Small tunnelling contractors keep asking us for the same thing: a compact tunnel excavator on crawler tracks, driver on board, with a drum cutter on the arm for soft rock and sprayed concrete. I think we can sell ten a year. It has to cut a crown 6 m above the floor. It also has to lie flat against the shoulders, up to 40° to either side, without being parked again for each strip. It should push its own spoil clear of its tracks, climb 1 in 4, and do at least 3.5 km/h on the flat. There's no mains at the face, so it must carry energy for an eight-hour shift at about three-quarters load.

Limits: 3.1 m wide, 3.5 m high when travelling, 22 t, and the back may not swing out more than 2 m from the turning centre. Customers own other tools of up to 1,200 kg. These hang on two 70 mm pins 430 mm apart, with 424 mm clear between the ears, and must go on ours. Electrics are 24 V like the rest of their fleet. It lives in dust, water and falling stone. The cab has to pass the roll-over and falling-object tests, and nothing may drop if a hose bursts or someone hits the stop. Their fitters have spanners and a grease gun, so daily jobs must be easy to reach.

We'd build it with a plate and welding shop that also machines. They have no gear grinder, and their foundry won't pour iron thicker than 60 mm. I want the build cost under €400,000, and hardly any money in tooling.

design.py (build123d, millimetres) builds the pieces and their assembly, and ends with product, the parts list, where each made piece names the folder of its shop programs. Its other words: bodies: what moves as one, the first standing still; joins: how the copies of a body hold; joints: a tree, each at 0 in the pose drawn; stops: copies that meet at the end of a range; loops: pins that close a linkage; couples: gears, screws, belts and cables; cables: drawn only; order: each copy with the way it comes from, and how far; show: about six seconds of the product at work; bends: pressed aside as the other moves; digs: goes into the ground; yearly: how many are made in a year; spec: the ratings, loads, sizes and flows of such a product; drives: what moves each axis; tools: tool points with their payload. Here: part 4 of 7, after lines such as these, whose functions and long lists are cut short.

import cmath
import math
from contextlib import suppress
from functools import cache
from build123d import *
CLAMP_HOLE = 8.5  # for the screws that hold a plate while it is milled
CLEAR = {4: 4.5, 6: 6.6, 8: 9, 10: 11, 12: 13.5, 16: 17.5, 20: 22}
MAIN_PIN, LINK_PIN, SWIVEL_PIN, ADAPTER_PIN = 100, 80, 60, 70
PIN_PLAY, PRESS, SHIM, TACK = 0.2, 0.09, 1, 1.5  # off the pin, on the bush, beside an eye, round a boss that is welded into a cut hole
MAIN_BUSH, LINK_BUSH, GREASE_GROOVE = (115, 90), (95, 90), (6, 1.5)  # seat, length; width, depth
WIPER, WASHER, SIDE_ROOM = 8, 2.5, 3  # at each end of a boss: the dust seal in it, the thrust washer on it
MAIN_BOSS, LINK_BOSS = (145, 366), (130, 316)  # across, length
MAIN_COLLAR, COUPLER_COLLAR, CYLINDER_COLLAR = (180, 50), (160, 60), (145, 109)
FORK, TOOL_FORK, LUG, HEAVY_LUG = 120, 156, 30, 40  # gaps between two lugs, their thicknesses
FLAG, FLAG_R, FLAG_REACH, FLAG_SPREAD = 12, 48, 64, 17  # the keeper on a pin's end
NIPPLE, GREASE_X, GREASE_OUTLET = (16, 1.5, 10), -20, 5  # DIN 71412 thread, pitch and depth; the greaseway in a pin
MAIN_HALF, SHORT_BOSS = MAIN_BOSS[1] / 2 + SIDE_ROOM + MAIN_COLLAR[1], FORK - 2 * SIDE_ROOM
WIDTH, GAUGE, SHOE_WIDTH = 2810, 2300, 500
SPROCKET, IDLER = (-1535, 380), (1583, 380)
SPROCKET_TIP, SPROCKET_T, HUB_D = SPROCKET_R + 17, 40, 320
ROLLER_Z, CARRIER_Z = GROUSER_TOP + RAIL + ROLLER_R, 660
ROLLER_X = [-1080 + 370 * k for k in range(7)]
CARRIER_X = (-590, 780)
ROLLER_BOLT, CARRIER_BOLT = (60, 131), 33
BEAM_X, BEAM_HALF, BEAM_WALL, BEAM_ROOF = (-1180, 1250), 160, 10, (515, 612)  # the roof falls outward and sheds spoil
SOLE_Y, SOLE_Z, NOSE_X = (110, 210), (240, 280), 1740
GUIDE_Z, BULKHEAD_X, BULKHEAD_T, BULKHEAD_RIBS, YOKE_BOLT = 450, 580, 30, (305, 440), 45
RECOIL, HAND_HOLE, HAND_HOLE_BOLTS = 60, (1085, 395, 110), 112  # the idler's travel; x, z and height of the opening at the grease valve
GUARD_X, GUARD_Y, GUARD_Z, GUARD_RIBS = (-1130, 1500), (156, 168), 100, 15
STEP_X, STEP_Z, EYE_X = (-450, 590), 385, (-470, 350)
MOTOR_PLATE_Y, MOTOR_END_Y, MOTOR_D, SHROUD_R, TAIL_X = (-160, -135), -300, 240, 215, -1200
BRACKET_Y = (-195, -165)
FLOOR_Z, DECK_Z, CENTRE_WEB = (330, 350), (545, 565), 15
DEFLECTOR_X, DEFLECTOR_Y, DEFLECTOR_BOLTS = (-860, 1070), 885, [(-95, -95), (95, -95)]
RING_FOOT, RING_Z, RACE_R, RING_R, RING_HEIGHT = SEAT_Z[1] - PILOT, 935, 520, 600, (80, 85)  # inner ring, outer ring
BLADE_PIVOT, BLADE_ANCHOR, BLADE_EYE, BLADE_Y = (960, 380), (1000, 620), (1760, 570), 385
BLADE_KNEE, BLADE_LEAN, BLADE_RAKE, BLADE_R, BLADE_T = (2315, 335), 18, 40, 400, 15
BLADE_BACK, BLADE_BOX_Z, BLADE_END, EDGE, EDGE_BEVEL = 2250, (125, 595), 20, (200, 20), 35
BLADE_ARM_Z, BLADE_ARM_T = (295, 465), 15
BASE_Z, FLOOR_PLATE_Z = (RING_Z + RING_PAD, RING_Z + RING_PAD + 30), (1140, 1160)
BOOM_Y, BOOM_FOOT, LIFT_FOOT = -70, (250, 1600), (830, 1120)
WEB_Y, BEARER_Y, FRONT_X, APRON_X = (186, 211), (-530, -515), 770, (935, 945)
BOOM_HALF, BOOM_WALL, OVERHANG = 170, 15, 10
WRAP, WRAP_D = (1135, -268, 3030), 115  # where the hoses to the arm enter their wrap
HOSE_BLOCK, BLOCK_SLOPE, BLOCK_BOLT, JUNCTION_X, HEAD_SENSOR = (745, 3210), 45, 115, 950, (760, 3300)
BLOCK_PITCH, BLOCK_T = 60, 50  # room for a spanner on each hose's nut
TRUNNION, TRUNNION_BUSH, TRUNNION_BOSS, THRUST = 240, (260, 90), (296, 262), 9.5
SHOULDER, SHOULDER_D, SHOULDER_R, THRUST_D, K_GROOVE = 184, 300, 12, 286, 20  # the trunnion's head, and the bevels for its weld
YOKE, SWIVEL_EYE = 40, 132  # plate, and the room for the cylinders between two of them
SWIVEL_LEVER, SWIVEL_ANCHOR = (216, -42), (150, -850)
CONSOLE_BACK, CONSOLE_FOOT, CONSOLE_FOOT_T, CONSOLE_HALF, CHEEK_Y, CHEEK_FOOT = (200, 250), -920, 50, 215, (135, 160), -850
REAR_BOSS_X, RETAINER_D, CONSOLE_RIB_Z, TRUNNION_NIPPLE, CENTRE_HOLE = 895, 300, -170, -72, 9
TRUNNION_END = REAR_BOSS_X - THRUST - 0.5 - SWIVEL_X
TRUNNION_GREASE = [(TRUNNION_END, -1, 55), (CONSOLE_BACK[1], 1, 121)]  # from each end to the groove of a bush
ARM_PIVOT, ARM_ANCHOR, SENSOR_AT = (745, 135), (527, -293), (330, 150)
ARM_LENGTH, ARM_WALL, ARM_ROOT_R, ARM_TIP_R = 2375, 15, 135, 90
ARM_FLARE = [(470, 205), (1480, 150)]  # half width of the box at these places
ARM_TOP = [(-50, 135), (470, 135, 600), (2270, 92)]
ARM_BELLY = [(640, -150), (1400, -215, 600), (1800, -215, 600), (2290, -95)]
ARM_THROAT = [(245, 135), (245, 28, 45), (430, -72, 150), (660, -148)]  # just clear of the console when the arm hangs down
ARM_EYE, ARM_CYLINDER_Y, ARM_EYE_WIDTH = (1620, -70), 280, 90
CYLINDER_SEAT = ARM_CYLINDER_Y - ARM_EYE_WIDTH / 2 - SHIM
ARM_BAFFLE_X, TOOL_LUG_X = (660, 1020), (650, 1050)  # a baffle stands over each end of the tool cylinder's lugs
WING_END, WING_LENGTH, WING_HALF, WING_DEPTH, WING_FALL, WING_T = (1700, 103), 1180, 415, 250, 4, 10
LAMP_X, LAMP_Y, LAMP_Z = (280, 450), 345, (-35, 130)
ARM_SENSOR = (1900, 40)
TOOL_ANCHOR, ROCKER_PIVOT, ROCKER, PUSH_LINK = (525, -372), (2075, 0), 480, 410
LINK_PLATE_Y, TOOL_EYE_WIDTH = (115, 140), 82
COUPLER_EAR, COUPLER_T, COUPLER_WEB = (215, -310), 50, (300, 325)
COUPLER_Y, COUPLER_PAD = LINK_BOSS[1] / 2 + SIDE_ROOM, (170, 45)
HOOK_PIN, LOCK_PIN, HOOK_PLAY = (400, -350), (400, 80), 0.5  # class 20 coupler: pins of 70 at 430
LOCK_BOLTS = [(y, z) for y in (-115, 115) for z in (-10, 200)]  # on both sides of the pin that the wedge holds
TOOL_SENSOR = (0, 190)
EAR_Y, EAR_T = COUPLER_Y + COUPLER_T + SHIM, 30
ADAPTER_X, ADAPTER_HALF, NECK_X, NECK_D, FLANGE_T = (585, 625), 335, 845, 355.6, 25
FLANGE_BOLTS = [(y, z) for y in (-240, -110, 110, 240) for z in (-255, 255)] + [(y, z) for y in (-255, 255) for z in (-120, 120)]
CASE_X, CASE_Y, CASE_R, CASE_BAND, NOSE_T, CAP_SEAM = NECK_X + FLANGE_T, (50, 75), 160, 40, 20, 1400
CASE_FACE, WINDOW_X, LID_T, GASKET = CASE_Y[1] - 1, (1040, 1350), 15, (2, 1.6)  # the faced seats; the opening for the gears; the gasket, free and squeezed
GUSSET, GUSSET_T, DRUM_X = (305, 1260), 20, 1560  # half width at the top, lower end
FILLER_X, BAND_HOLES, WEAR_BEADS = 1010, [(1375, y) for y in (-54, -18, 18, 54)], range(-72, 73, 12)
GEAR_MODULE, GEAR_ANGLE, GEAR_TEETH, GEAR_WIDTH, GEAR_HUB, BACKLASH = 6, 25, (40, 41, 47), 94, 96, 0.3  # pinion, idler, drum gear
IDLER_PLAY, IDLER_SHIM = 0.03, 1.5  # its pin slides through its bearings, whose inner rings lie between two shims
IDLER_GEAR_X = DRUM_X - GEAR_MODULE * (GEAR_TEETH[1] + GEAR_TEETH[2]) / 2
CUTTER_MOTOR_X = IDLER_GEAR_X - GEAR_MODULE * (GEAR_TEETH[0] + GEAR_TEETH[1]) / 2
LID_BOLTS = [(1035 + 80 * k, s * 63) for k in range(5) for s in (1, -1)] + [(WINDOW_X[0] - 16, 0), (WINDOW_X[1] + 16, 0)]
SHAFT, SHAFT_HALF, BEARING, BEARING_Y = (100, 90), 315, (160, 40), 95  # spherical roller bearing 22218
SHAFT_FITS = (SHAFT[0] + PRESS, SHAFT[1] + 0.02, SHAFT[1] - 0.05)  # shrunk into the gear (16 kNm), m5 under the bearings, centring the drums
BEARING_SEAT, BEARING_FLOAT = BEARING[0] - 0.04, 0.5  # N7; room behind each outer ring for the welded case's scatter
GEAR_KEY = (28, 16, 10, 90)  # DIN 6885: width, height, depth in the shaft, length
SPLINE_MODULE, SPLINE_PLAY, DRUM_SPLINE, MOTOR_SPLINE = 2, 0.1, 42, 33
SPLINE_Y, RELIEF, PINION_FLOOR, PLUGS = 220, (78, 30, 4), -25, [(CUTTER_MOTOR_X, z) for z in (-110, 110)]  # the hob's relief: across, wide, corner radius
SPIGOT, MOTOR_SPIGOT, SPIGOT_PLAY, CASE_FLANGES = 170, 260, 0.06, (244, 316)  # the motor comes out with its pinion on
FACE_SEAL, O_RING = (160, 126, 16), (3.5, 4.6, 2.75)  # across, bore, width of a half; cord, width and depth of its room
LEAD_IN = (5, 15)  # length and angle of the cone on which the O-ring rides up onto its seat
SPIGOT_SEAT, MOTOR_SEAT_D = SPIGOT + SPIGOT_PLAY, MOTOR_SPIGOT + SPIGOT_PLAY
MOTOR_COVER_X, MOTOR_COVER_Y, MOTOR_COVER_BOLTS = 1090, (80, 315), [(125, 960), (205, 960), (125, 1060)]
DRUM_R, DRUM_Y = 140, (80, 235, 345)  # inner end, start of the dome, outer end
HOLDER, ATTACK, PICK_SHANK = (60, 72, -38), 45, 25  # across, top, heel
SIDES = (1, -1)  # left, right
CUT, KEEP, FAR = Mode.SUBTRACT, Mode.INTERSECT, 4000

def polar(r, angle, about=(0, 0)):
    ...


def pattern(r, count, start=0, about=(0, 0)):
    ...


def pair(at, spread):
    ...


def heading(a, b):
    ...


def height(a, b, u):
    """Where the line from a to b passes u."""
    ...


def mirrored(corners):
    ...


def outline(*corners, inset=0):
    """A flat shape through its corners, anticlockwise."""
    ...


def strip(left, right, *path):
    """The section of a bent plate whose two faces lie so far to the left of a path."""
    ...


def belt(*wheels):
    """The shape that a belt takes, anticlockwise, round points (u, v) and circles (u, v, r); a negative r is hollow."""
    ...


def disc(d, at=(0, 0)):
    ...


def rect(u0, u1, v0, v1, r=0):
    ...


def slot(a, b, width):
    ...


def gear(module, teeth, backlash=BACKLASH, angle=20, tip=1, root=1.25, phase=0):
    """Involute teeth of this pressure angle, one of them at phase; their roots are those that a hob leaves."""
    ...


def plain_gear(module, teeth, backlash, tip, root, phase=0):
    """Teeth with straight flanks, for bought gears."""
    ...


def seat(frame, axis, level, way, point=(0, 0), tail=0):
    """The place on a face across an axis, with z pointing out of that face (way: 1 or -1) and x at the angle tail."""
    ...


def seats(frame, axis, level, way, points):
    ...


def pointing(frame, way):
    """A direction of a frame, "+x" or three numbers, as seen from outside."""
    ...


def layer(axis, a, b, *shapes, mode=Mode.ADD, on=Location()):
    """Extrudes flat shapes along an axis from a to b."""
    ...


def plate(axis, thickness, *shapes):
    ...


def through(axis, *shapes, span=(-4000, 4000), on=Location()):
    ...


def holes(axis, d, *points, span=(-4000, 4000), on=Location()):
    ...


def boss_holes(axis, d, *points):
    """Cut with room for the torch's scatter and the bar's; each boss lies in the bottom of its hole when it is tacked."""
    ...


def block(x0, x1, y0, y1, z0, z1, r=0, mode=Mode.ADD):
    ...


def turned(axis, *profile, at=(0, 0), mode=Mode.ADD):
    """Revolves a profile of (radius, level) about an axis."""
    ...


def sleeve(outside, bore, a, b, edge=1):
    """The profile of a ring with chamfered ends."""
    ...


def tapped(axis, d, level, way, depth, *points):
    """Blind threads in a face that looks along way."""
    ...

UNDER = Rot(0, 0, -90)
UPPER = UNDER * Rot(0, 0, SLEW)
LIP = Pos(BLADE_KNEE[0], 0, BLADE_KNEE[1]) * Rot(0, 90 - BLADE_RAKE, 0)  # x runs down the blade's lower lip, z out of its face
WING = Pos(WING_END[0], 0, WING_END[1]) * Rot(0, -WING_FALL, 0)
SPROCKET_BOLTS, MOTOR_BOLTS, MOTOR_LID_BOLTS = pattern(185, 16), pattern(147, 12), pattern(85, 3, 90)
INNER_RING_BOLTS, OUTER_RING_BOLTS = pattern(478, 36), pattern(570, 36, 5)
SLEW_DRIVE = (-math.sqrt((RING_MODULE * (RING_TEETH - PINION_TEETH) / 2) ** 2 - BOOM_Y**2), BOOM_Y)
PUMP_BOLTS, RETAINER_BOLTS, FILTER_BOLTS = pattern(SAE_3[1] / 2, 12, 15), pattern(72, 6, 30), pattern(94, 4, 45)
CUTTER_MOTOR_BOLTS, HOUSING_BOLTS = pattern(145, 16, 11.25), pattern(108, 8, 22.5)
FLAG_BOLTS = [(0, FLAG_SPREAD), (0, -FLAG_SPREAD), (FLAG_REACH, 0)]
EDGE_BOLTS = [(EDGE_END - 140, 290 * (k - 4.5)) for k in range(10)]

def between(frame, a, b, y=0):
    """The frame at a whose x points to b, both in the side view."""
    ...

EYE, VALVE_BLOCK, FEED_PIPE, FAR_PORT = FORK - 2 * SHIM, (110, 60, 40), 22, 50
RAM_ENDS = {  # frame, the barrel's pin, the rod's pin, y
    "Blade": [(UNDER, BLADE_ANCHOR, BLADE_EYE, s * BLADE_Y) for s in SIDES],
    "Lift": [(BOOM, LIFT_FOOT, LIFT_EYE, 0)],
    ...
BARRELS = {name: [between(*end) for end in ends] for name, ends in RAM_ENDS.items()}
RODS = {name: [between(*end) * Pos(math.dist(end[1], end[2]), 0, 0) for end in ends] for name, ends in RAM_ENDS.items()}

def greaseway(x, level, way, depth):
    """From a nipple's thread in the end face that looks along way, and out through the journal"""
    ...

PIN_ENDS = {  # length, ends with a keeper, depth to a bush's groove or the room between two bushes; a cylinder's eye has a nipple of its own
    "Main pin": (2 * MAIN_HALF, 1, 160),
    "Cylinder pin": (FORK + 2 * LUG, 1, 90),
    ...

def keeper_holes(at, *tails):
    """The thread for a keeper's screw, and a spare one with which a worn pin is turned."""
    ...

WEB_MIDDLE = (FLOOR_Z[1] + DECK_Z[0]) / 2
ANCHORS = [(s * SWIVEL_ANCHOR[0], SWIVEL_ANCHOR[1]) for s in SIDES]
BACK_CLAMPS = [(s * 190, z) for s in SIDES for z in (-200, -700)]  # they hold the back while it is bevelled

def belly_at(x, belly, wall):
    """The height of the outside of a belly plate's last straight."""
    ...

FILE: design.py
def make_wrap_holder():
    """The wrap of the arm's hoses hangs in its eye."""
    x, y, z = WRAP
    with BuildPart() as p:
        layer("z", z - 30, z - 20, belt((x - 80, -BOOM_HALF), (x, y, 80), (x + 80, -BOOM_HALF)))
        holes("z", WRAP_D + 3, (x, y))
    return p.part


def make_junction_box():
    with BuildPart() as p:
        block(-85, 85, -20, 20, 0, 5, 6)
        block(-58, 58, -50, 50, 0, 75, 8)
        holes("z", CLEAR[8], *pair((0, 0), 72))
    return p.part


def make_tilt_sensor():
    with BuildPart() as p:
        turned("z", (0, -18), (6, -18), (6, 0), (35, 0), (35, 60, 6), (0, 60))
    return p.part


def make_hose_block():
    """Stands on z = 0; three rows of three ways lead through it along y."""
    with BuildPart() as p:
        block(-BLOCK_BOLT - 20, BLOCK_BOLT + 20, -BLOCK_T / 2, BLOCK_T / 2, 0, 15, 6)
        block(-1.5 * BLOCK_PITCH - 5, 1.5 * BLOCK_PITCH + 5, -BLOCK_T / 2, BLOCK_T / 2, 15, 3 * BLOCK_PITCH + 18, 6)
        holes("z", CLEAR[12], *pair((0, 0), BLOCK_BOLT))
    return p.part


def make_arm_hose_block():
    """Stands on z = 0; the hoses come in at its top, and leave its front in three rows of two"""
    with BuildPart() as p:
        block(-BLOCK_BOLT - 20, BLOCK_BOLT + 20, -30, 30, 0, 15, 6)
        block(-82, 82, -47, 47, 15, 180, 6)
        holes("z", CLEAR[12], *pair((0, 0), BLOCK_BOLT))
    return p.part


# ================================================================ console


def make_trunnion():
    """Its journal is ground with fillet and thrust face. Its head is welded right through the console's back, where it has about twice the journal's section modulus."""
    journal, head = (TRUNNION - PIN_PLAY) / 2, SHOULDER_D / 2
    with BuildPart() as p:
        turned("z", (0, TRUNNION_END + CENTRE_HOLE), (CENTRE_HOLE * math.tan(math.radians(30)), TRUNNION_END), (journal, TRUNNION_END, -3), (journal, SHOULDER, SHOULDER_R), (head, SHOULDER, -1), (head, CONSOLE_BACK[1], -1), (0, CONSOLE_BACK[1]))
        tapped("z", 20, TRUNNION_END, -1, 40, *RETAINER_BOLTS)
        for level, way, depth in TRUNNION_GREASE:
            greaseway(TRUNNION_NIPPLE, level, way, depth)
    return p.part


def make_trunnion_retainer():
    with BuildPart() as p:
        turned("z", *sleeve(RETAINER_D, 0, -30, 0, 1.5))
        holes("z", CLEAR[20], *RETAINER_BOLTS, (TRUNNION_NIPPLE, 0))
    return p.part


def make_console_back():
    """The weld that fills its K groove is not drawn"""
    (rear, front), r = CONSOLE_BACK, (SHOULDER_D + TACK) / 2
    with BuildPart() as p:
        layer("x", rear, front, outline((-CONSOLE_HALF, CONSOLE_FOOT), (CONSOLE_HALF, CONSOLE_FOOT), (CONSOLE_HALF, 190, 50), (-CONSOLE_HALF, 190, 50)))
        turned("x", (0, rear), (r + K_GROOVE, rear), (r, rear + K_GROOVE), (r, front - K_GROOVE), (r + K_GROOVE, front), (0, front), at=(0, TACK / 2), mode=CUT)
        holes("x", CLAMP_HOLE, *BACK_CLAMPS)
    return p.part


def make_anchor_plate():
    with BuildPart() as p:
        layer("x", 0, YOKE, outline((-CONSOLE_HALF, CONSOLE_FOOT), (CONSOLE_HALF, CONSOLE_FOOT), (CONSOLE_HALF, SWIVEL_ANCHOR[1] + 65, 55), (-CONSOLE_HALF, SWIVEL_ANCHOR[1] + 65, 55)))
        holes("x", SWIVEL_PIN, *ANCHORS)
        holes("x", 12, *(polar(FLAG_REACH, 90 + s * 90, at) for s, at in zip(SIDES, ANCHORS)))
    return p.part


def make_console_foot():
    with BuildPart() as p:
        layer("z", CONSOLE_FOOT - CONSOLE_FOOT_T, CONSOLE_FOOT, rect(-YOKE, CONSOLE_BACK[1], -CONSOLE_HALF, CONSOLE_HALF))
    return p.part


CHEEK_TOP = [(CONSOLE_BACK[1], 190), (600, 232)]


def make_console_cheek():
    with BuildPart() as p:
        plate("y", CHEEK_Y[1] - CHEEK_Y[0], belt((CONSOLE_BACK[1], CHEEK_FOOT), (*ARM_ANCHOR, 110), (*ARM_PIVOT, 114), *reversed(CHEEK_TOP)))
        boss_holes("y", MAIN_BOSS[0], ARM_PIVOT)
        boss_holes("y", CYLINDER_COLLAR[0], ARM_ANCHOR)
        holes("y", 12, SENSOR_AT)
    return p.part


def make_console_top():
    with BuildPart() as p:
        plate("y", 2 * CHEEK_Y[1] + 20, strip(0, 15, *CHEEK_TOP))
    return p.part


def make_console_rib():
    with BuildPart() as p:
        layer("z", 0, 20, rect(CONSOLE_BACK[1], 480, -CHEEK_Y[0], CHEEK_Y[0]))
    return p.part


# ================================================================ arm and linkage


def arm_edge(more=0, start=-200, end=2600):
    """The plan of the box's left side, moved outward by more."""
    (x0, y0), (x1, y1) = ARM_FLARE
    return [(start, y0 + more), (x0, y0 + more, 600), (x1, y1 + more, 600), (end, y1 + more)]


def arm_side(side):
    wall = arm_edge() if side > 0 else mirrored(arm_edge())
    with BuildPart() as p:
        plate("z", 600, strip(0, -ARM_WALL, *wall))
        layer("y", -300, 300, outline((-ARM_ROOT_R, ARM_ROOT_R, 80), (-ARM_ROOT_R, -ARM_ROOT_R, ARM_ROOT_R - 5), (520, -ARM_ROOT_R), *ARM_BELLY, (ARM_LENGTH + ARM_TIP_R, -ARM_TIP_R, ARM_TIP_R - 2), (ARM_LENGTH + ARM_TIP_R, ARM_TOP[-1][1], ARM_TIP_R - 2), *reversed(ARM_TOP[1:])), mode=KEEP)
        boss_holes("y", MAIN_COLLAR[0], (0, 0))
        boss_holes("y", CYLINDER_COLLAR[0], ARM_EYE)
        boss_holes("y", LINK_BOSS[0], ROCKER_PIVOT, (ARM_LENGTH, 0))
        if side > 0:
            holes("y", 12, ARM_SENSOR)
    return p.part


def make_arm_left_side():
    return arm_side(1)


def make_arm_right_side():
    return arm_side(-1)


def make_arm_top():
    edge = [(-100, 238), (170, 238), (280, ARM_FLARE[0][1] + OVERHANG), *(c[:2] for c in arm_edge(OVERHANG)[1:])]
    with BuildPart() as p:
        plate("y", 600, strip(0, ARM_WALL, *ARM_TOP))
        layer("z", -300, 300, outline(*edge, *mirrored(edge)), mode=KEEP)
    return p.part


ARM_BLOCK = between(Location(), *ARM_BELLY[:2], -158) * Pos(265, 0, -ARM_WALL) * Rot(180, 0, 0)


def make_arm_belly():
    edge = [c[:2] for c in arm_edge(OVERHANG)]
    with BuildPart() as p:
        plate("y", 600, strip(0, -ARM_WALL, *ARM_BELLY))
        layer("z", -300, 300, outline(*edge, *mirrored(edge)), mode=KEEP)
        holes("z", 12, *pair((0, 0), BLOCK_BOLT), span=(-20, 5), on=ARM_BLOCK)
    return p.part


def make_arm_throat():
    """It closes the box from the belly up to the top plate beside the pivot, against the swivel's torque"""
    edge = arm_edge(-ARM_WALL - 0.05)
    with BuildPart() as p:
        plate("y", 600, strip(0, ARM_WALL, *ARM_THROAT[:-1], polar(6, heading(*ARM_THROAT[:-3:-1]), ARM_THROAT[-1])))
        layer("z", -300, 300, outline(*edge, *mirrored(edge)), mode=KEEP)
    return p.part


def arm_baffle(x):
    half = height(*ARM_FLARE, x + 15) - ARM_WALL - 0.05
    with BuildPart() as p:
        layer("x", x, x + 15, rect(-half, half, height(*ARM_BELLY[:2], x), height(*ARM_TOP[1:], x + 15)))
    return p.part


def make_rear_arm_baffle():
    return arm_baffle(ARM_BAFFLE_X[0])


def make_front_arm_baffle():
    return arm_baffle(ARM_BAFFLE_X[1])


def make_nose_guard():
    """A wear plate on the arm's tip."""
    with BuildPart() as p:
        plate("y", 2 * (ARM_FLARE[1][1] + OVERHANG), strip(0, 20, (ARM_TOP[-1][0] + 1, ARM_TOP[-1][1]), (ARM_LENGTH, ARM_TOP[-1][1])))
    return p.part


def wing_edge(side):
    """Where a side guard meets the arm, in the guard's own frame."""
    stretch = math.cos(math.radians(WING_FALL))
    return [((x - WING_END[0]) / stretch, side * (y + 0.1)) for x, y in ((WING_END[0] - WING_LENGTH - 30, height(*ARM_FLARE, WING_END[0] - WING_LENGTH - 30)), (ARM_FLARE[1][0], ARM_FLARE[1][1] + 0.3), (WING_END[0] + 30, ARM_FLARE[1][1]))]


WING_PORT = (Pos(0, 0, 0) * WING.inverse() * Pos(ARM_EYE[0], 0, ARM_EYE[1])).position


def wing(side):
    """A guard over one arm cylinder and the tool hoses."""
    with BuildPart() as p:
        layer("x", -WING_LENGTH, 0, strip(0, -side * WING_T, (side * 100, 0), (side * WING_HALF, 0, 35), (side * WING_HALF, -WING_DEPTH)))
        through("z", outline(*wing_edge(side), (30, 0), (-WING_LENGTH - 30, 0)))
        through("z", outline((-WING_LENGTH - 1, side * 335), (-830, side * (WING_HALF - 45)), (-830, side * 450), (-WING_LENGTH - 1, side * 450)))
        holes("y", 124, (WING_PORT.X, WING_PORT.Z))  # for the cylinder's pin
    return p.part


def make_left_wing():
    return wing(1)


def make_right_wing():
    return wing(-1)


def make_wing_end():
    inner = ARM_FLARE[1][1]
    with BuildPart() as p:
        plate("x", 12, outline((inner, -95), (WING_HALF, -95), (WING_HALF, 0, 35), (inner, 0)))
        holes("x", 20, *((y, -55) for y in range(200, 380, 50)))
    return p.part


def make_lamp_hood():
    with BuildPart() as p:
        plate("x", LAMP_X[1] - LAMP_X[0], strip(0, 6, (ARM_FLARE[0][1], LAMP_Z[0]), (LAMP_Y, LAMP_Z[0], 20), (LAMP_Y, LAMP_Z[1], 20), (ARM_FLARE[0][1], LAMP_Z[1])))
        holes("y", CLEAR[10], (0, sum(LAMP_Z) / 2))
    return p.part


def make_work_lamp():
    """Hangs under z = 0 and shines along x."""
    with BuildPart() as p:
        turned("x", (0, -50), (35, -50, 15), (52, 10), (52, 60), (44, 60), (30, 68, 30), (0, 68), at=(0, -76))
        layer("z", -45, 0, disc(30))
        tapped("z", 10, 0, 1, 18, (0, 0))
    return p.part


def make_tool_lug():
    feet = [(x, belly_at(x, ARM_BELLY[:2], ARM_WALL)) for x in reversed(TOOL_LUG_X)]
    with BuildPart() as p:
        plate("y", LUG, belt((*TOOL_ANCHOR, 78), *feet))
        holes("y", LINK_PIN, TOOL_ANCHOR)
        holes("y", 12, *keeper_holes(TOOL_ANCHOR, 50, 230))
    return p.part


def make_rocker():
    """Its waist clears the raised coupler."""
    waist = [(x, -135, -100) for x in (130, ROCKER - 130)]
    with BuildPart() as p:
        plate("y", LUG, belt((0, 0, 63), *waist, (ROCKER, 0, 63), *mirrored(waist)))
        holes("y", LINK_PIN, (0, 0), (ROCKER, 0))
        holes("y", 12, (FLAG_REACH, 0), (ROCKER - FLAG_REACH, 0))
    return p.part


def make_link_plate():
    with BuildPart() as p:
        plate("y", LINK_PLATE_Y[1] - LINK_PLATE_Y[0], slot((0, 0), (PUSH_LINK, 0), 176))
        boss_holes("y", LINK_BOSS[0], (0, 0), (PUSH_LINK, 0))
    return p.part


def make_link_web():
    with BuildPart() as p:
        plate("z", 20, rect(130, PUSH_LINK - 100, -LINK_PLATE_Y[0], LINK_PLATE_Y[0]))
    return p.part


# ================================================================ coupler and adapter


def make_coupler_plate():
    r = ADAPTER_PIN / 2 + HOOK_PLAY
    (hx, hz), (lx, lz) = HOOK_PIN, LOCK_PIN
    hook = [(hx - r, -430, 10), (hx - r, hz + r, r - 0.1), (hx + r, hz + r, r - 0.1), (hx + r, -430, 10), (505, -430, 25), (505, -270, 30)]
    rest = [(430, -200, 40), (430, lz - r, 8), (lx - r, lz - r, r - 0.1), (lx - r, lz + r, r - 0.1), (430, lz + r, 8), (430, 270, 20)]
    with BuildPart() as p:
        plate("y", COUPLER_T, outline((-112, 115, 90), (-112, -70, 100), (145, -430, 110), *hook, *rest, (290, 270, 60), (180, 345, 70), (20, 345, 75), (30, 160, 45)))
        boss_holes("y", COUPLER_COLLAR[0], (0, 0), COUPLER_EAR)
        through("y", slot((100, 255), (125, 240), 62))  # lifting eye
    return p.part


def make_coupler_pad():
    with BuildPart() as p:
        layer("z", 0, 10, rect(-35, 35, -35, 35, 5))
        through("z", rect(-18, 18, -18, 18, 5))
    return p.part


def make_coupler_web():
    with BuildPart() as p:
        layer("x", *COUPLER_WEB, rect(-COUPLER_Y, COUPLER_Y, -180, 265))
        holes("x", CLEAR[20], *LOCK_BOLTS)
        holes("x", 70, (0, 60))  # hose way
        holes("x", 12, TOOL_SENSOR)
    return p.part


def make_coupler_lock():
    """Two spring-loaded cylinders hold a wedge out under the adapter's front pin; it is drawn shut, in one piece with them"""
    face, under = COUPLER_WEB[1], LOCK_PIN[0] + ADAPTER_PIN / 2
    with BuildPart() as p:
        layer("z", 145, 265, rect(face, 500, -150, 150, 12))
        block(face, face + 35, -150, 150, -45, 145, 12)
        plate("y", 280, outline((under + 15, 35), (under + 50, 35), (under + 50, 145), (under, 145), (under, 65)))
        layer("z", 265, 283, *(disc(72, (under - 5, s * 80)) for s in SIDES))
        holes("x", 20, *LOCK_BOLTS, span=(face, face + 35))
    return p.part


def make_adapter_ear():
    top = ADAPTER_X[0]
    with BuildPart() as p:
        plate("y", EAR_T, outline((top, 320), (322, 175, 60), (322, -440, 90), (500, -440, 60), (640, -540, 20), (725, -510, 25), (640, -ADAPTER_HALF - 2), (top, -ADAPTER_HALF - 2)))
        boss_holes("y", ADAPTER_PIN, HOOK_PIN, LOCK_PIN)
        through("y", outline((440, -130, 25), (540, -250, 20), (540, -10, 20)))
    return p.part


def make_adapter_pin():
    with BuildPart() as p:
        turned("z", *sleeve(ADAPTER_PIN, 0, -EAR_Y - EAR_T - 30, EAR_Y + EAR_T + 30, 3))
    return p.part


def make_adapter_ring():
    with BuildPart() as p:
        turned("z", *sleeve(125, ADAPTER_PIN + PIN_PLAY, 0, 22, 2))
    return p.part


def make_adapter_plate():
    with BuildPart() as p:
        layer("x", *ADAPTER_X, rect(-ADAPTER_HALF, ADAPTER_HALF, -ADAPTER_HALF, ADAPTER_HALF, 15))
        holes("x", 20, *FLANGE_BOLTS)
    return p.part


# ================================================================ cutter


def make_neck_flange():
    with BuildPart() as p:
        layer("x", ADAPTER_X[1], ADAPTER_X[1] + FLANGE_T, rect(-290, 290, -290, 290, 30))
        holes("x", CLEAR[20], *FLANGE_BOLTS)
        holes("x", 200, (0, 0))
    return p.part

def make_neck():
    with BuildPart() as p:
        layer("x", ADAPTER_X[1] + FLANGE_T, NECK_X, disc(NECK_D))
        holes("x", NECK_D - 25, (0, 0))
    return p.part


def make_neck_rib():
    with BuildPart() as p:
        plate("y", 20, outline((ADAPTER_X[1] + FLANGE_T, NECK_D / 2), (NECK_X, NECK_D / 2), (NECK_X, 205), (ADAPTER_X[1] + FLANGE_T, 245)))
    return p.part


def make_case_top():
    with BuildPart() as p:
        layer("x", NECK_X, CASE_X, rect(-GUSSET[0] - 10, GUSSET[0] + 10, -210, 210, 10))
        through("x", slot((250, -90), (250, 10), 70))  # hose way
    return p.part


def case_side(side):
    """The motor sits on the left (1). The seats of the flanges are faced after welding, square to the bores."""
    faced = lambda d, x: holes("y", d + 2, (x, 0), span=(side * (CASE_FACE - sum(CASE_Y) / 2), side * 20))
    with BuildPart() as p:
        plate("y", CASE_Y[1] - CASE_Y[0], belt((CASE_X, CASE_R), (CASE_X, -CASE_R), (DRUM_X, 0, CASE_R)))
        holes("y", SPIGOT_SEAT, (DRUM_X, 0))
        holes("y", SHAFT[1], (IDLER_GEAR_X, 0))
        holes("y", 12, *((DRUM_X + u, v) for u, v in HOUSING_BOLTS))
        faced(CASE_FLANGES[0], DRUM_X)
        if side > 0:
            holes("y", MOTOR_SEAT_D, (CUTTER_MOTOR_X, 0))
            holes("y", 12, *((CUTTER_MOTOR_X + u, v) for u, v in CUTTER_MOTOR_BOLTS))
            faced(CASE_FLANGES[1], CUTTER_MOTOR_X)
        else:
            holes("y", 12, (IDLER_GEAR_X - FLAG_REACH, 0))
            holes("y", 20, *PLUGS)
    return p.part


def make_case_left_side():
    return case_side(1)


def make_case_right_side():
    return case_side(-1)


def case_band():
    with BuildPart() as p:
        layer("z", 0, CASE_BAND, rect(CASE_X, CAP_SEAM, -CASE_Y[1], CASE_Y[1]))
    return p.part


def make_case_band():
    with BuildPart() as p:
        add(case_band())
        holes("z", 24, (FILLER_X, 0))
        for at in BAND_HOLES:  # blind, so that the oil stays in
            turned("z", (0, CASE_BAND), (5.5, CASE_BAND), (5.5, CASE_BAND - 12), (0, CASE_BAND - 15.3), at=at, mode=CUT)
    return p.part


def gear_window():
    return rect(*WINDOW_X, -CASE_Y[0], CASE_Y[0], 8)


def make_case_back():
    """The gears go in through its opening"""
    with BuildPart() as p:
        add(case_band())
        through("z", gear_window())
        tapped("z", 10, CASE_BAND, 1, 22, *LID_BOLTS)
    return p.part


def lid(thickness):
    with BuildPart() as p:
        layer("z", 0, thickness, rect(WINDOW_X[0] - 32, WINDOW_X[1] + 32, -CASE_Y[1], CASE_Y[1], 12))
        holes("z", CLEAR[10], *LID_BOLTS)
    return p.part


def make_case_lid():
    return lid(LID_T)


def make_lid_gasket():
    with BuildPart() as p:
        add(lid(GASKET[0]))
        through("z", gear_window())
    return p.part


def make_case_nose():
    """Welded oil-tight to both sides and both bands."""
    end = DRUM_X + CASE_R
    with BuildPart() as p:
        plate("y", 2 * CASE_Y[1], strip(0, -NOSE_T, (CAP_SEAM, -CASE_R), (end, -CASE_R, CASE_R), (end, CASE_R, CASE_R), (CAP_SEAM, CASE_R)))
    return p.part


def make_wear_bead():
    with BuildPart() as p:
        block(0, 5, -40, 40, -6, 6)
    return p.part


def make_filler_plug():
    with BuildPart() as p:
        turned("z", (0, -24), (12, -24), (12, 0), (30, 0), (30, 9, -2), (0, 9))
        through("z", outline(*pattern(12 / math.sqrt(3), 6)), span=(0, 9))
    return p.part


def make_oil_plug():
    with BuildPart() as p:
        turned("z", (0, -22), (10, -22), (10, 0), (13.5, 0), (13.5, 5, -1), (0, 5))
        through("z", outline(*pattern(10 / math.sqrt(3), 6)), span=(-3, 5))
    return p.part


def make_gusset():
    with BuildPart() as p:
        plate("z", GUSSET_T, outline((CASE_X, CASE_Y[1]), (GUSSET[1], CASE_Y[1]), (GUSSET[1], CASE_Y[1] + 10), (CASE_X + 45, GUSSET[0]), (CASE_X, GUSSET[0])))
        holes("z", 13, (GUSSET[1] - 55, CASE_Y[1] + 20))
    return p.part


def make_cover_gusset():
    with BuildPart() as p:
        add(make_gusset())
        holes("z", CLEAR[10], *((x, y) for y, x in MOTOR_COVER_BOLTS))
    return p.part


def make_lug_guard():
    """A low rib on each side of the lifting lug."""
    with BuildPart() as p:
        plate("y", 15, belt((1160, 0), (1265, 0), (1225, 18, 16)))
    return p.part


def make_lifting_lug():
    with BuildPart() as p:
        plate("y", 20, belt((1150, 0), (1265, 0), (1215, 32, 32)))
        holes("y", 28, (1215, 32))
    return p.part


BAND_Z, COVER_R = CASE_R + CASE_BAND, CASE_R + CASE_BAND - GUSSET_T
MOTOR_COVER = [(CASE_X + 25, -COVER_R), (MOTOR_COVER_X + COVER_R, -COVER_R, COVER_R), (MOTOR_COVER_X + COVER_R, COVER_R, COVER_R), (CASE_X + 25, COVER_R)]


def make_motor_cover():
    with BuildPart() as p:
        layer("y", *MOTOR_COVER_Y, strip(0, 10, *MOTOR_COVER))
        holes("z", 10, *((x, y) for y, x in MOTOR_COVER_BOLTS))
    return p.part


def make_motor_cover_end():
    with BuildPart() as p:
        layer("y", MOTOR_COVER_Y[1], MOTOR_COVER_Y[1] + 10, outline(*MOTOR_COVER))
    return p.part


def spline_bore(teeth):
    return SPLINE_MODULE * (teeth - 2) + 0.4


def spline_hole(teeth):
    """The section of the broach."""
    return plain_gear(SPLINE_MODULE, teeth, -SPLINE_PLAY, 1.2, 1)


def spur_gear(teeth, *bore):
    """The bore is a profile of (radius, level), upward. The case-hardened flanks stay as hobbed, for want of a gear grinder"""
    hub = GEAR_HUB / 2
    with BuildPart() as p:
        plate("z", GEAR_WIDTH, gear(GEAR_MODULE, teeth, angle=GEAR_ANGLE))
        turned("z", *sleeve(GEAR_MODULE * (teeth - 4), 0, -hub, hub))
        turned("z", (0, -hub), (bore[0][0] + 1, -hub), (bore[0][0], 1 - hub), *bore[1:-1], (bore[-1][0], hub - 1), (bore[-1][0] + 1, hub), (0, hub), mode=CUT)
    return p.part


def make_pinion():
    r, hub = spline_bore(MOTOR_SPLINE) / 2, GEAR_HUB / 2
    with BuildPart() as p:
        add(spur_gear(GEAR_TEETH[0], (45, -hub), (45, PINION_FLOOR), (r, PINION_FLOOR), (r, hub)))
        through("z", spline_hole(MOTOR_SPLINE))
    return p.part


def make_pinion_plate():
    with BuildPart() as p:
        layer("z", 0, 10, disc(86))
        holes("z", CLEAR[16], (0, 0))
    return p.part


def make_idler_gear():
    """It runs on two of the drum shaft's bearings."""
    r, hub = BEARING_SEAT / 2, GEAR_HUB / 2
    half = [(70, hub - BEARING[1]), (r, hub - BEARING[1]), (r, hub)]
    return spur_gear(GEAR_TEETH[1], *mirrored(half), *half)


def make_idler_shim():
    with BuildPart() as p:
        turned("z", *sleeve(110, SHAFT[1], 0, IDLER_SHIM, 0))
    return p.part


def make_drum_gear():
    r, hub, (width, high, deep, _) = SHAFT[0] / 2, GEAR_HUB / 2, GEAR_KEY
    with BuildPart() as p:
        add(spur_gear(GEAR_TEETH[2], (r, -hub), (r, hub)))
        through("z", rect(0, r + high - deep + 0.4, -width / 2, width / 2))
    return p.part


KEY_FLOOR = SHAFT[0] / 2 - GEAR_KEY[2]


def key_shape():
    width, *_, length = GEAR_KEY
    return slot((0, (width - length) / 2), (0, (length - width) / 2), width)


SEAT_END, LEAD_R = SPLINE_Y - RELIEF[1], SHAFT_FITS[2] / 2 - LEAD_IN[0] * math.tan(math.radians(LEAD_IN[1]))


def make_drum_shaft():
    """Splines and lead-ins begin inside the O-rings' bore; the lead-ins' edges are rounded and polished (ISO 3601-2)."""
    bearing_end, (gear_r, bearing_r, drum_r) = BEARING_Y + BEARING[1], (d / 2 for d in SHAFT_FITS)
    half = [(gear_r, BEARING_Y, -1), (bearing_r, BEARING_Y), (bearing_r, bearing_end), (drum_r, bearing_end + 2), (drum_r, SEAT_END - LEAD_IN[0]), (LEAD_R, SEAT_END), (LEAD_R, SPLINE_Y - RELIEF[1] / 2), (0, SPLINE_Y - RELIEF[1] / 2)]
    with BuildPart() as p:
        turned("z", *mirrored(half), *half)
        through("x", key_shape(), span=(KEY_FLOOR, SHAFT[0]))
        for s in SIDES:
            layer("z", s * (SPLINE_Y - RELIEF[1] / 2), s * SHAFT_HALF, gear(SPLINE_MODULE, DRUM_SPLINE, SPLINE_PLAY))
            turned("z", (gear_r, s * SPLINE_Y), (RELIEF[0] / 2, s * SPLINE_Y, RELIEF[2]), (RELIEF[0] / 2, s * SEAT_END, RELIEF[2]), (gear_r, s * SEAT_END), mode=CUT)
            tapped("z", 16, s * SHAFT_HALF, s, 28, (0, 0))
    return p.part


def make_gear_key():
    """DIN 6885 A; x = 0 is the floor of its seat."""
    with BuildPart() as p:
        layer("x", 0, GEAR_KEY[1], key_shape())
    return p.part


HOUSING_END, DRUM_SEAT = 155, 158
SEAL_FACE = (HOUSING_END + DRUM_SEAT) / 2


def make_bearing_housing():
    seat_r, shoulder = BEARING_SEAT / 2, BEARING_Y - BEARING_FLOAT
    with BuildPart() as p:
        turned("z", (70, CASE_Y[0], -1), (SPIGOT / 2, CASE_Y[0], -1), (SPIGOT / 2, CASE_FACE), (CASE_FLANGES[0] / 2, CASE_FACE), (CASE_FLANGES[0] / 2, 93, -1), (96, 93), (96, HOUSING_END, -1), (seat_r, HOUSING_END, -1), (seat_r, shoulder), (70, shoulder))
        holes("z", CLEAR[12], *HOUSING_BOLTS)
    return p.part


def ring(outside, bore, length):
    with BuildPart() as p:
        turned("z", *sleeve(outside, bore, 0, length))
    return p.part


def race(d, more):
    """A ring of the roller bearing, from its seat to the barrel-shaped track."""
    width = BEARING[1]
    with BuildPart() as p:
        turned("z", (d / 2, 0, -1), (60 + more, 0), (66 + more, width / 2, 50), (60 + more, width), (d / 2, width, -1))
    return p.part


def make_outer_race():
    return race(BEARING[0], 0.05)


def make_inner_race():
    return race(SHAFT[1], 0)


DRUM_FLOOR = SEAL_FACE + FACE_SEAL[2]


def make_seal_sleeve():
    """The drum clamps the bearing through it, and it shuts the O-ring's room"""
    return ring(110, SHAFT[1], DRUM_FLOOR - BEARING_Y - BEARING[1])


def make_drum_seal():
    """One half of a metal face seal: a lapped iron ring, pressed forward by its rubber toric; z = 0 is the sealing face"""
    outside, bore, width = FACE_SEAL
    with BuildPart() as p:
        turned("z", (bore / 2, 2), (outside / 2 - 8, 0), (outside / 2 - 3, 0), (outside / 2 - 3, 3), (outside / 2, 5), (outside / 2, width, -2), (bore / 2, width))
    return p.part


def make_drum_o_ring():
    with BuildPart() as p:
        revolve(Plane.XZ.location * disc(O_RING[0], ((SHAFT[1] + O_RING[2]) / 2, 0)), Axis.Z)
    return p.part


def make_drum():
    (inner, dome, end), bore, pilot = DRUM_Y, spline_bore(DRUM_SPLINE) / 2, SHAFT[1] / 2
    rim, room = math.sqrt(DRUM_R**2 - (end - dome) ** 2), DRUM_FLOOR + O_RING[1]
    with BuildPart() as p:
        turned("z", (126, inner, -1), (DRUM_R, inner, -2), (DRUM_R, dome + DRUM_R * math.tan(math.asin((end - dome) / DRUM_R) / 2), DRUM_R), (rim, end), (68, end, -1), (68, SHAFT_HALF + 1), (bore, SHAFT_HALF + 1, -1), (bore, SPLINE_Y + 2), (pilot, SPLINE_Y + 2), (pilot, room), (pilot + O_RING[2], room), (pilot + O_RING[2], DRUM_FLOOR, -0.5), (FACE_SEAL[0] / 2, DRUM_FLOOR), (FACE_SEAL[0] / 2, DRUM_SEAT, -1), (126, DRUM_SEAT))
        through("z", spline_hole(DRUM_SPLINE))
    return p.part


def make_drum_plate():
    with BuildPart() as p:
        layer("z", 0, 15, disc(128))
        holes("z", CLEAR[16], (0, 0))
    return p.part


def make_pick_holder():
    """Its saddle stands on the drum at the angle of attack."""
    d, top, heel = HOLDER
    with BuildPart() as p:
        turned("z", (0, heel), (d / 2, heel), (d / 2, top, -5), (PICK_SHANK / 2, top), (PICK_SHANK / 2, top - 45), (0, top - 45))
        holes("y", 2 * DRUM_R, polar(DRUM_R, ATTACK - 90))
    return p.part


def make_pick():
    with BuildPart() as p:
        turned("z", (0, -42), (PICK_SHANK / 2, -42, -2), (PICK_SHANK / 2, 0), (24, 0), (24, 9), (20, 12), (20, 24), (9, 48), (0, 60))
    return p.part


MOTOR_SHAFT_END = PINION_FLOOR + 1 - CASE_FACE


def make_cutter_motor():
    """Radial piston motor, flange on z = 0"""
    with BuildPart() as p:
        turned("z", (45.1, -23), (MOTOR_SPIGOT / 2, -23, -1), (MOTOR_SPIGOT / 2, 0), (CASE_FLANGES[1] / 2, 0), (CASE_FLANGES[1] / 2, 20), (131, 20), (131, 225, -10), (0, 225), (0, 171), (101, 171), (101, 69), (45.1, 69))
        holes("z", CLEAR[12], *CUTTER_MOTOR_BOLTS)
    return p.part


def make_cutter_rotor():
    shoulder = GEAR_HUB / 2 - CASE_FACE
    with BuildPart() as p:
        turned("z", (0, shoulder), (45, shoulder), (45, 70), (100, 70), (100, 170), (0, 170))
        layer("z", MOTOR_SHAFT_END, shoulder, plain_gear(SPLINE_MODULE, MOTOR_SPLINE, SPLINE_PLAY, 1, 1.1))
        tapped("z", 16, MOTOR_SHAFT_END, -1, 28, (0, 0))
    return p.part

# ================================================================ where each copy sits, how it is joined, and in what order

PLACES, BODIES, JOINS = {}, {"undercarriage": []}, []
NAMES = {1: "left", -1: "right"}
SMALL_SCREW, FLANGE_SCREW = "Screw M4x8 with thread lock", "Screw M20x60 with thread lock"
FORWARD, BACKWARD, UPWARD = (FAR, 0, 0), (-FAR, 0, 0), (0, 0, FAR)


def numbers(vector):
    return [round(v, 6) for v in vector]


def bolt_name(d, length, lock="thread lock"):
    """All are of class 10.9, and locked because the whole machine shakes; near plastics with a nylon patch."""
    return f"Bolt M{d}x{length} with {lock}"


class Group:
    """What is built aside as one. Ways are given in its frame; a copy without a way comes in along its own z."""

    def __init__(self, name, body, frame):
        self.name, self.body, self.frame, self.steps = name, body, frame, []

    def at(self, x=0, y=0, z=0, turn=False):
        return self.frame * Pos(x, y, z) * Rot(0, 0, 180 * turn)

    def sides(self, y, x=0, z=0, about=0):
        return [self.at(x, about + s * y, z) for s in SIDES]

    def faces(self, half, point, tail=0, about=0):
        """The two ends of something that lies across the group."""
        return [seat(self.frame, "y", about + s * half, s, point, tail) for s in SIDES]

    def motion(self, way, place, travel, then=()):
        """The way out of a place: straight for the length of travel, then by further moves."""
        first = pointing(self.frame, way) if way else pointing(place, "+z")
        moves = then((self.frame.inverse() * place).position) if callable(then) else then
        if moves:
            return {"path": [numbers(first * travel)] + [numbers(pointing(self.frame, move) * math.hypot(*move)) for move in moves]}
        return {"from": numbers(first), "travel": travel}

    def copy(self, piece, place, body):
        PLACES.setdefault(piece, []).append(place)
        BODIES.setdefault(body or self.body, []).append(name := f"{piece}-{len(PLACES[piece])}")
        return name

    def put(self, piece, places=None, way=None, travel=FAR, then=(), body=None, **joins):
        """Adds copies and gives their names. A join names a copy, which all of them meet, or a list that is dealt out among them."""
        places = [places or self.frame] if not isinstance(places, list) else places
        copies, steps = [self.copy(piece, place, body) for place in places], {}
        for name, place in zip(copies, places):
            motion = self.motion(way, place, travel, then)
            steps.setdefault(str(motion), {"put": [], **motion})["put"].append(name)
        self.steps += steps.values()
        for kind, partners in joins.items():
            for others in partners if isinstance(partners, tuple) else (partners,):
                others = [others] if isinstance(others, str) else others
                count = max(len(copies), len(others))
                JOINS.extend([copies[k * len(copies) // count], others[k * len(others) // count], kind] for k in range(count))
        return copies

    def unit(self, parts, way=None, travel=FAR, then=(), **more):
        """Adds the parts (piece, place, body) of one bought unit in one step."""
        copies = [self.copy(*part) for part in parts]
        self.steps.append({"put": copies, **self.motion(way, parts[0][1], travel, then), **more})
        return copies

    def take(self, group, way, travel=FAR, then=(), **more):
        self.steps += [{"group": group.name, "steps": group.steps}, {"put": ["@" + group.name], **self.motion(way, None, travel, then), **more}]

    def bolts(self, d, length, places, body=None, then=()):
        return self.put(bolt_name(d, length), places, None, length + 5, then, body)

    def bolt_circle(self, d, length, place, level, points, body=None, then=()):
        return self.bolts(d, length, [place * Pos(*point, level) for point in points], body, then)

    def pin(self, piece, place, body=None, travel=FAR, then=(), keeper="Pin keeper"):
        """A pin with its nipples and keepers."""
        length, keepers, grease = PIN_ENDS.get(piece, (0, 1, 0))
        self.put(piece, place, None, travel, then, body)
        for end in [place, place * Pos(0, 0, -length) * Rot(180, 0, 0)][:keepers]:
            if grease:
                self.put("Grease nipple", end * Pos(GREASE_X, 0, 0), None, travel, then, body)
            self.put(keeper, end, None, travel, then, body)
            self.put(bolt_name(12, 30), [end * Pos(*point, FLAG) for point in FLAG_BOLTS[: 2 if keeper == "Pin cap" else 3]], None, travel, then, body)

    def ram(self, name, k, *motion):
        label = ram_label(name, k)
        valve = [("Lift valve", BARRELS[name][k], f"{label} barrel")] * (name == "Lift")
        return self.unit([(f"{name} cylinder", BARRELS[name][k], f"{label} barrel"), (f"{name} rod", RODS[name][k], f"{label} rod"), *valve], *motion)

    def pivot(self, size, bosses, mouths, bushes=None, travel=FAR):
        """Presses bushes and dust seals into bosses, and lays a thrust washer on each mouth."""
        self.put(f"{size} bush", bushes or [at * Pos(0, 0, -WIPER) for at in mouths], None, travel, press=bosses)
        self.put(f"{size} seal", mouths, None, min(travel, 40), press=bosses)
        self.put(f"{size} washer", mouths, None, min(travel, 40))


def cylinder_boss(link, point, tail, walls):
    """Two collars and their tie, welded up and then through a link's two walls."""
    boss = Group(f"{link.name} cylinder boss", link.body, link.frame)
    tie = boss.put("Collar tie", boss.faces(0, point)[0])
    collars = boss.put("Cylinder collar", boss.faces(CYLINDER_SEAT, point, tail), weld=tie)
    link.take(boss, "+y")
    JOINS.extend([collar, wall, "weld"] for collar, wall in zip(collars, walls))


def ram_label(name, k):
    return f"{NAMES[SIDES[k]]} {name.lower()}" if len(RAM_ENDS[name]) > 1 else name.lower()


def mid(span):
    return (span[0] + span[1]) / 2


# ---------------------------------------------------------------- undercarriage: all seams are MAG welds

machine = Group("machine", "undercarriage", UNDER)
centre = Group("lower frame", "undercarriage", UNDER)
floor = centre.put("Centre floor")
webs = centre.put("Front web", weld=floor) + centre.put("Rear web", weld=floor)
webs += centre.put("Waist web", [centre.at(z=WEB_MIDDLE) * Rot(90 - 90 * s, 0, 0) for s in SIDES], "+z", weld=floor)
drum = centre.put("Pedestal drum", weld=floor)
for name, angles, ends in (("Front rib", [0], webs[:1]), ("Rear rib", [180], webs[1:2]), ("Side rib", [90, -90], webs[2:])):
    centre.put(name, [UNDER * Rot(0, 0, a) for a in angles], weld=(floor, drum, ends))
deck = centre.put("Centre deck", weld=(webs, drum))
centre.put("Ring seat", weld=centre.put("Pedestal", weld=deck))
centre.put("Blade lug", [at for s in SIDES for at in centre.sides((FORK + LUG) / 2, about=s * BLADE_Y)], "+x", weld=(webs[0], deck))

TRACKS = {s: Group(f"{NAMES[s]} track frame", "undercarriage", UNDER * Pos(0, s * GAUGE / 2, 0)) for s in SIDES}
for s, track in TRACKS.items():
    right, out, inward = s < 0, (0, s, 0), (0, -s, 0)
    beam = track.put(f"{NAMES[s].title()} track beam")
    abutment = track.put("Spring bulkhead", track.at(BULKHEAD_X - BULKHEAD_T / 2, turn=right), "-z", weld=beam)
    for z in reversed(BULKHEAD_RIBS):
        track.put("Bulkhead rib", track.at(BULKHEAD_X - BULKHEAD_T, 0, z), "-z", weld=(beam, abutment))
    soles = track.put("Sole bar", [track.at(0, e * ROLLER_BOLT[1], mid(SOLE_Z)) * Rot(90 - 90 * e, 0, 0) for e in (s, -s)], "-z", weld=beam)
    end = track.put("Beam end", track.at(mid((TAIL_X, BEAM_X[0])), turn=right), "-x", weld=(beam, soles))
    motor_plate = track.put("Motor plate", track.at(SPROCKET[0], s * mid(MOTOR_PLATE_Y), SPROCKET[1]), "-x", weld=end)
    shroud = track.put("Motor shroud", track.at(SPROCKET[0], s * mid((MOTOR_PLATE_Y[0], MOTOR_END_Y)), SPROCKET[1]), inward, weld=(motor_plate, end))
    cheeks = track.put("Idler cheek", track.sides(s * (BEAM_HALF - 10)), "+x", weld=(beam, soles))
    track.put("Idler guide", track.sides(s * (BEAM_HALF - 35), z=GUIDE_Z), weld=cheeks)
    track.put("Idler scraper", track.at(BEAM_X[1] + 7.5, turn=right), weld=cheeks)
    guards = track.put("Roller guard", track.sides(s * mid(GUARD_Y)), "-z", weld=soles)
    rib_pitch = (GUARD_X[1] - GUARD_X[0] - 180) / (GUARD_RIBS - 1)
    track.put("Guard rib", [track.at(GUARD_X[0] + 130 + k * rib_pitch, s * GUARD_Y[1], turn=right) for k in range(GUARD_RIBS)], out, weld=guards[0])
    track.put("Step", [track.at(x, s * BEAM_HALF, STEP_Z, right) for x in STEP_X], out, weld=beam)
    track.put("Lashing eye", [track.at(x, turn=right) for x in EYE_X], weld=beam)
    centre.take(track, out)
    JOINS += [[beam[0], other, "weld"] for other in (*floor, *deck, *webs[:2], webs[2 + right])] + [[shroud[0], other, "weld"] for other in floor + deck]
    centre.put("Carrier bracket", [track.at(x, s * mid(BRACKET_Y), CARRIER_Z) for x in CARRIER_X], weld=deck)
machine.take(centre, "+z")

ROLLERS = []  # side, body, place, shell
for s, track in TRACKS.items():
    right, out, side = s < 0, (0, s, 0), NAMES[s]
    at = track.at(IDLER[0], 0, IDLER[1])
    idler = machine.unit([("Recoil unit", at, None), ("Idler yoke", at, f"{side} idler yoke"), ("Idler wheel", at, f"{side} idler")], "+x")
    ROLLERS.append((s, f"{side} idler", at, idler[2]))
    machine.bolts(16, 60, seats(track.frame, "x", BULKHEAD_X - BULKHEAD_T, -1, pair((0, IDLER[1]), YOKE_BOLT)), then=[(-250, 0, 0), (0, 0, -FAR)])
    for k, x in enumerate(ROLLER_X, 1):
        at, body = track.at(x, 0, ROLLER_Z), f"{side} roller {k}"
        ROLLERS.append((s, body, at, machine.unit([("Roller shaft", at, None), ("Roller shell", at, body)], "-z")[1]))
        machine.bolts(16, 70, seats(at, "z", 8, -1, [(a * ROLLER_BOLT[0], b * ROLLER_BOLT[1]) for a in SIDES for b in SIDES]))
    for k, x in enumerate(CARRIER_X, 1):
        at, body = track.at(x, 0, CARRIER_Z, right), f"{side} carrier roller {k}"
        ROLLERS.append((s, body, at, machine.unit([("Carrier shaft", at, None), ("Carrier shell", at, body)])[1]))
        machine.bolts(12, 45, seats(at, "y", BRACKET_Y[0], -1, pair((0, 0), CARRIER_BOLT)))
    at, body = track.at(SPROCKET[0], 0, SPROCKET[1], right), f"{side} sprocket"
    machine.unit([("Travel motor", at, None), ("Travel rotor", at, f"{side} travel rotor"), ("Travel hub", at, body)], out)
    machine.bolts(16, 50, seats(at, "y", MOTOR_PLATE_Y[0], -1, MOTOR_BOLTS), then=[(0, -s * 200, 0), BACKWARD])
    machine.put("Motor lid", track.at(SPROCKET[0], s * (MOTOR_END_Y - 3), SPROCKET[1]), "-x")
    machine.bolts(10, 20, seats(at, "y", MOTOR_END_Y - 6, -1, MOTOR_LID_BOLTS))
    machine.put("Sprocket", track.at(SPROCKET[0], 0, SPROCKET[1]), out, body=body)
    machine.bolts(16, 70, seats(at, "y", SPROCKET_T / 2, 1, SPROCKET_BOLTS), body)
    machine.unit([("Track", track.frame, None)], in_place="wound")
    machine.put("Hand hole cover", track.at(y=s * (BEAM_HALF + 2.5)), out)
    machine.bolts(10, 16, seats(track.frame, "y", s * (BEAM_HALF + 5), s, pair(HAND_HOLE, HAND_HOLE_BOLTS)))
    for k, x in enumerate(DEFLECTOR_X, 1):
        deflector = Group(f"{side} deflector {k}", "undercarriage", machine.at(x, s * DEFLECTOR_Y, DECK_Z[1], right))
        foot = deflector.put("Deflector foot")
        deflector.put("Deflector leaf", weld=(foot, deflector.put("Deflector", weld=foot)))
        machine.take(deflector, "+z")
        machine.bolt_circle(20, 40, deflector.frame, 20, DEFLECTOR_BOLTS)

# ---------------------------------------------------------------- blade

blade = Group("blade", "blade", UNDER)
mouldboard = blade.put("Mouldboard")
box = blade.put("Blade box", way="-x", weld=mouldboard)
for s in SIDES:
    blade.put("Blade end", blade.at(y=s * (WIDTH - BLADE_END) / 2), (0, s, 0), weld=(mouldboard, box))
    push_arm = Group(f"{NAMES[s]} blade arm", "blade", UNDER * Pos(0, s * BLADE_Y, 0))
    low = push_arm.put("Blade arm flange", push_arm.at(z=BLADE_ARM_Z[0]))
    cheeks = push_arm.put("Blade arm side", push_arm.sides((EYE - BLADE_ARM_T) / 2 - 3), weld=low)
    high = push_arm.put("Blade arm flange", push_arm.at(z=BLADE_ARM_Z[1] - BLADE_ARM_T), weld=cheeks)
    push_arm.put("Short boss", push_arm.faces(0, BLADE_PIVOT)[0], weld=cheeks)
    push_arm.put("Blade rod lug", push_arm.sides((FORK + LUG) / 2), weld=high)
    blade.take(push_arm, "-x")
    JOINS += [[box[0], other, "weld"] for other in low + cheeks + high]
for k, s in enumerate(SIDES, 1):
    blade.pivot("Link", f"Short boss-{k}", blade.faces(SHORT_BOSS / 2, BLADE_PIVOT, about=s * BLADE_Y), blade.faces(LINK_BUSH[1] / 2, BLADE_PIVOT, about=s * BLADE_Y)[:1], 200)
blade.put("Cutting edge", UNDER * LIP)
blade.bolts(16, 35, seats(UNDER * LIP, "z", -BLADE_T, -1, EDGE_BOLTS))
machine.take(blade, "+x")
for k, s in enumerate(SIDES):
    inboard = lambda point, tail: seat(UNDER, "y", s * (BLADE_Y - FORK / 2 - LUG), -s, point, tail)
    machine.pin("Cylinder pin", inboard(BLADE_PIVOT, 180), None, 200, [UPWARD])
    machine.ram("Blade", k, "+z")
    machine.pin("Cylinder pin", inboard(BLADE_ANCHOR, 200), None, 200, [UPWARD])
    machine.pin("Cylinder pin", inboard(BLADE_EYE, -30), "blade", 200, [UPWARD])

# ---------------------------------------------------------------- slew ring and upper frame

machine.unit([("Inner ring", UNDER, None), ("Outer ring", UPPER, "upper")])
machine.bolt_circle(20, 120, UNDER, RING_FOOT + RING_HEIGHT[0], INNER_RING_BOLTS)

upper = Group("upper frame", "upper", UPPER)
base = upper.put("Base plate")
webs = upper.put("Main web", upper.sides(mid(WEB_Y), about=BOOM_Y), weld=base)
upper.put("Ring pad", way="-z", weld=base)
upper.put("Drive seat", upper.at(*SLEW_DRIVE, BASE_Z[1]), weld=base)
front = upper.put("Front plate", upper.at(y=BOOM_Y), weld=(base, webs))
ribs = upper.put("Lift rib", upper.sides((FORK + HEAVY_LUG) / 2, about=BOOM_Y), "-x", 250, [UPWARD], weld=(base, front))
upper.put("Lift bulkhead", upper.at(y=BOOM_Y), weld=(base, webs, ribs))
upper.put("Lift lug", upper.sides((FORK + HEAVY_LUG) / 2, about=BOOM_Y), "+x", weld=(base, front))
bearer = upper.put("Deck bearer", upper.at(y=mid(BEARER_Y)), weld=base)
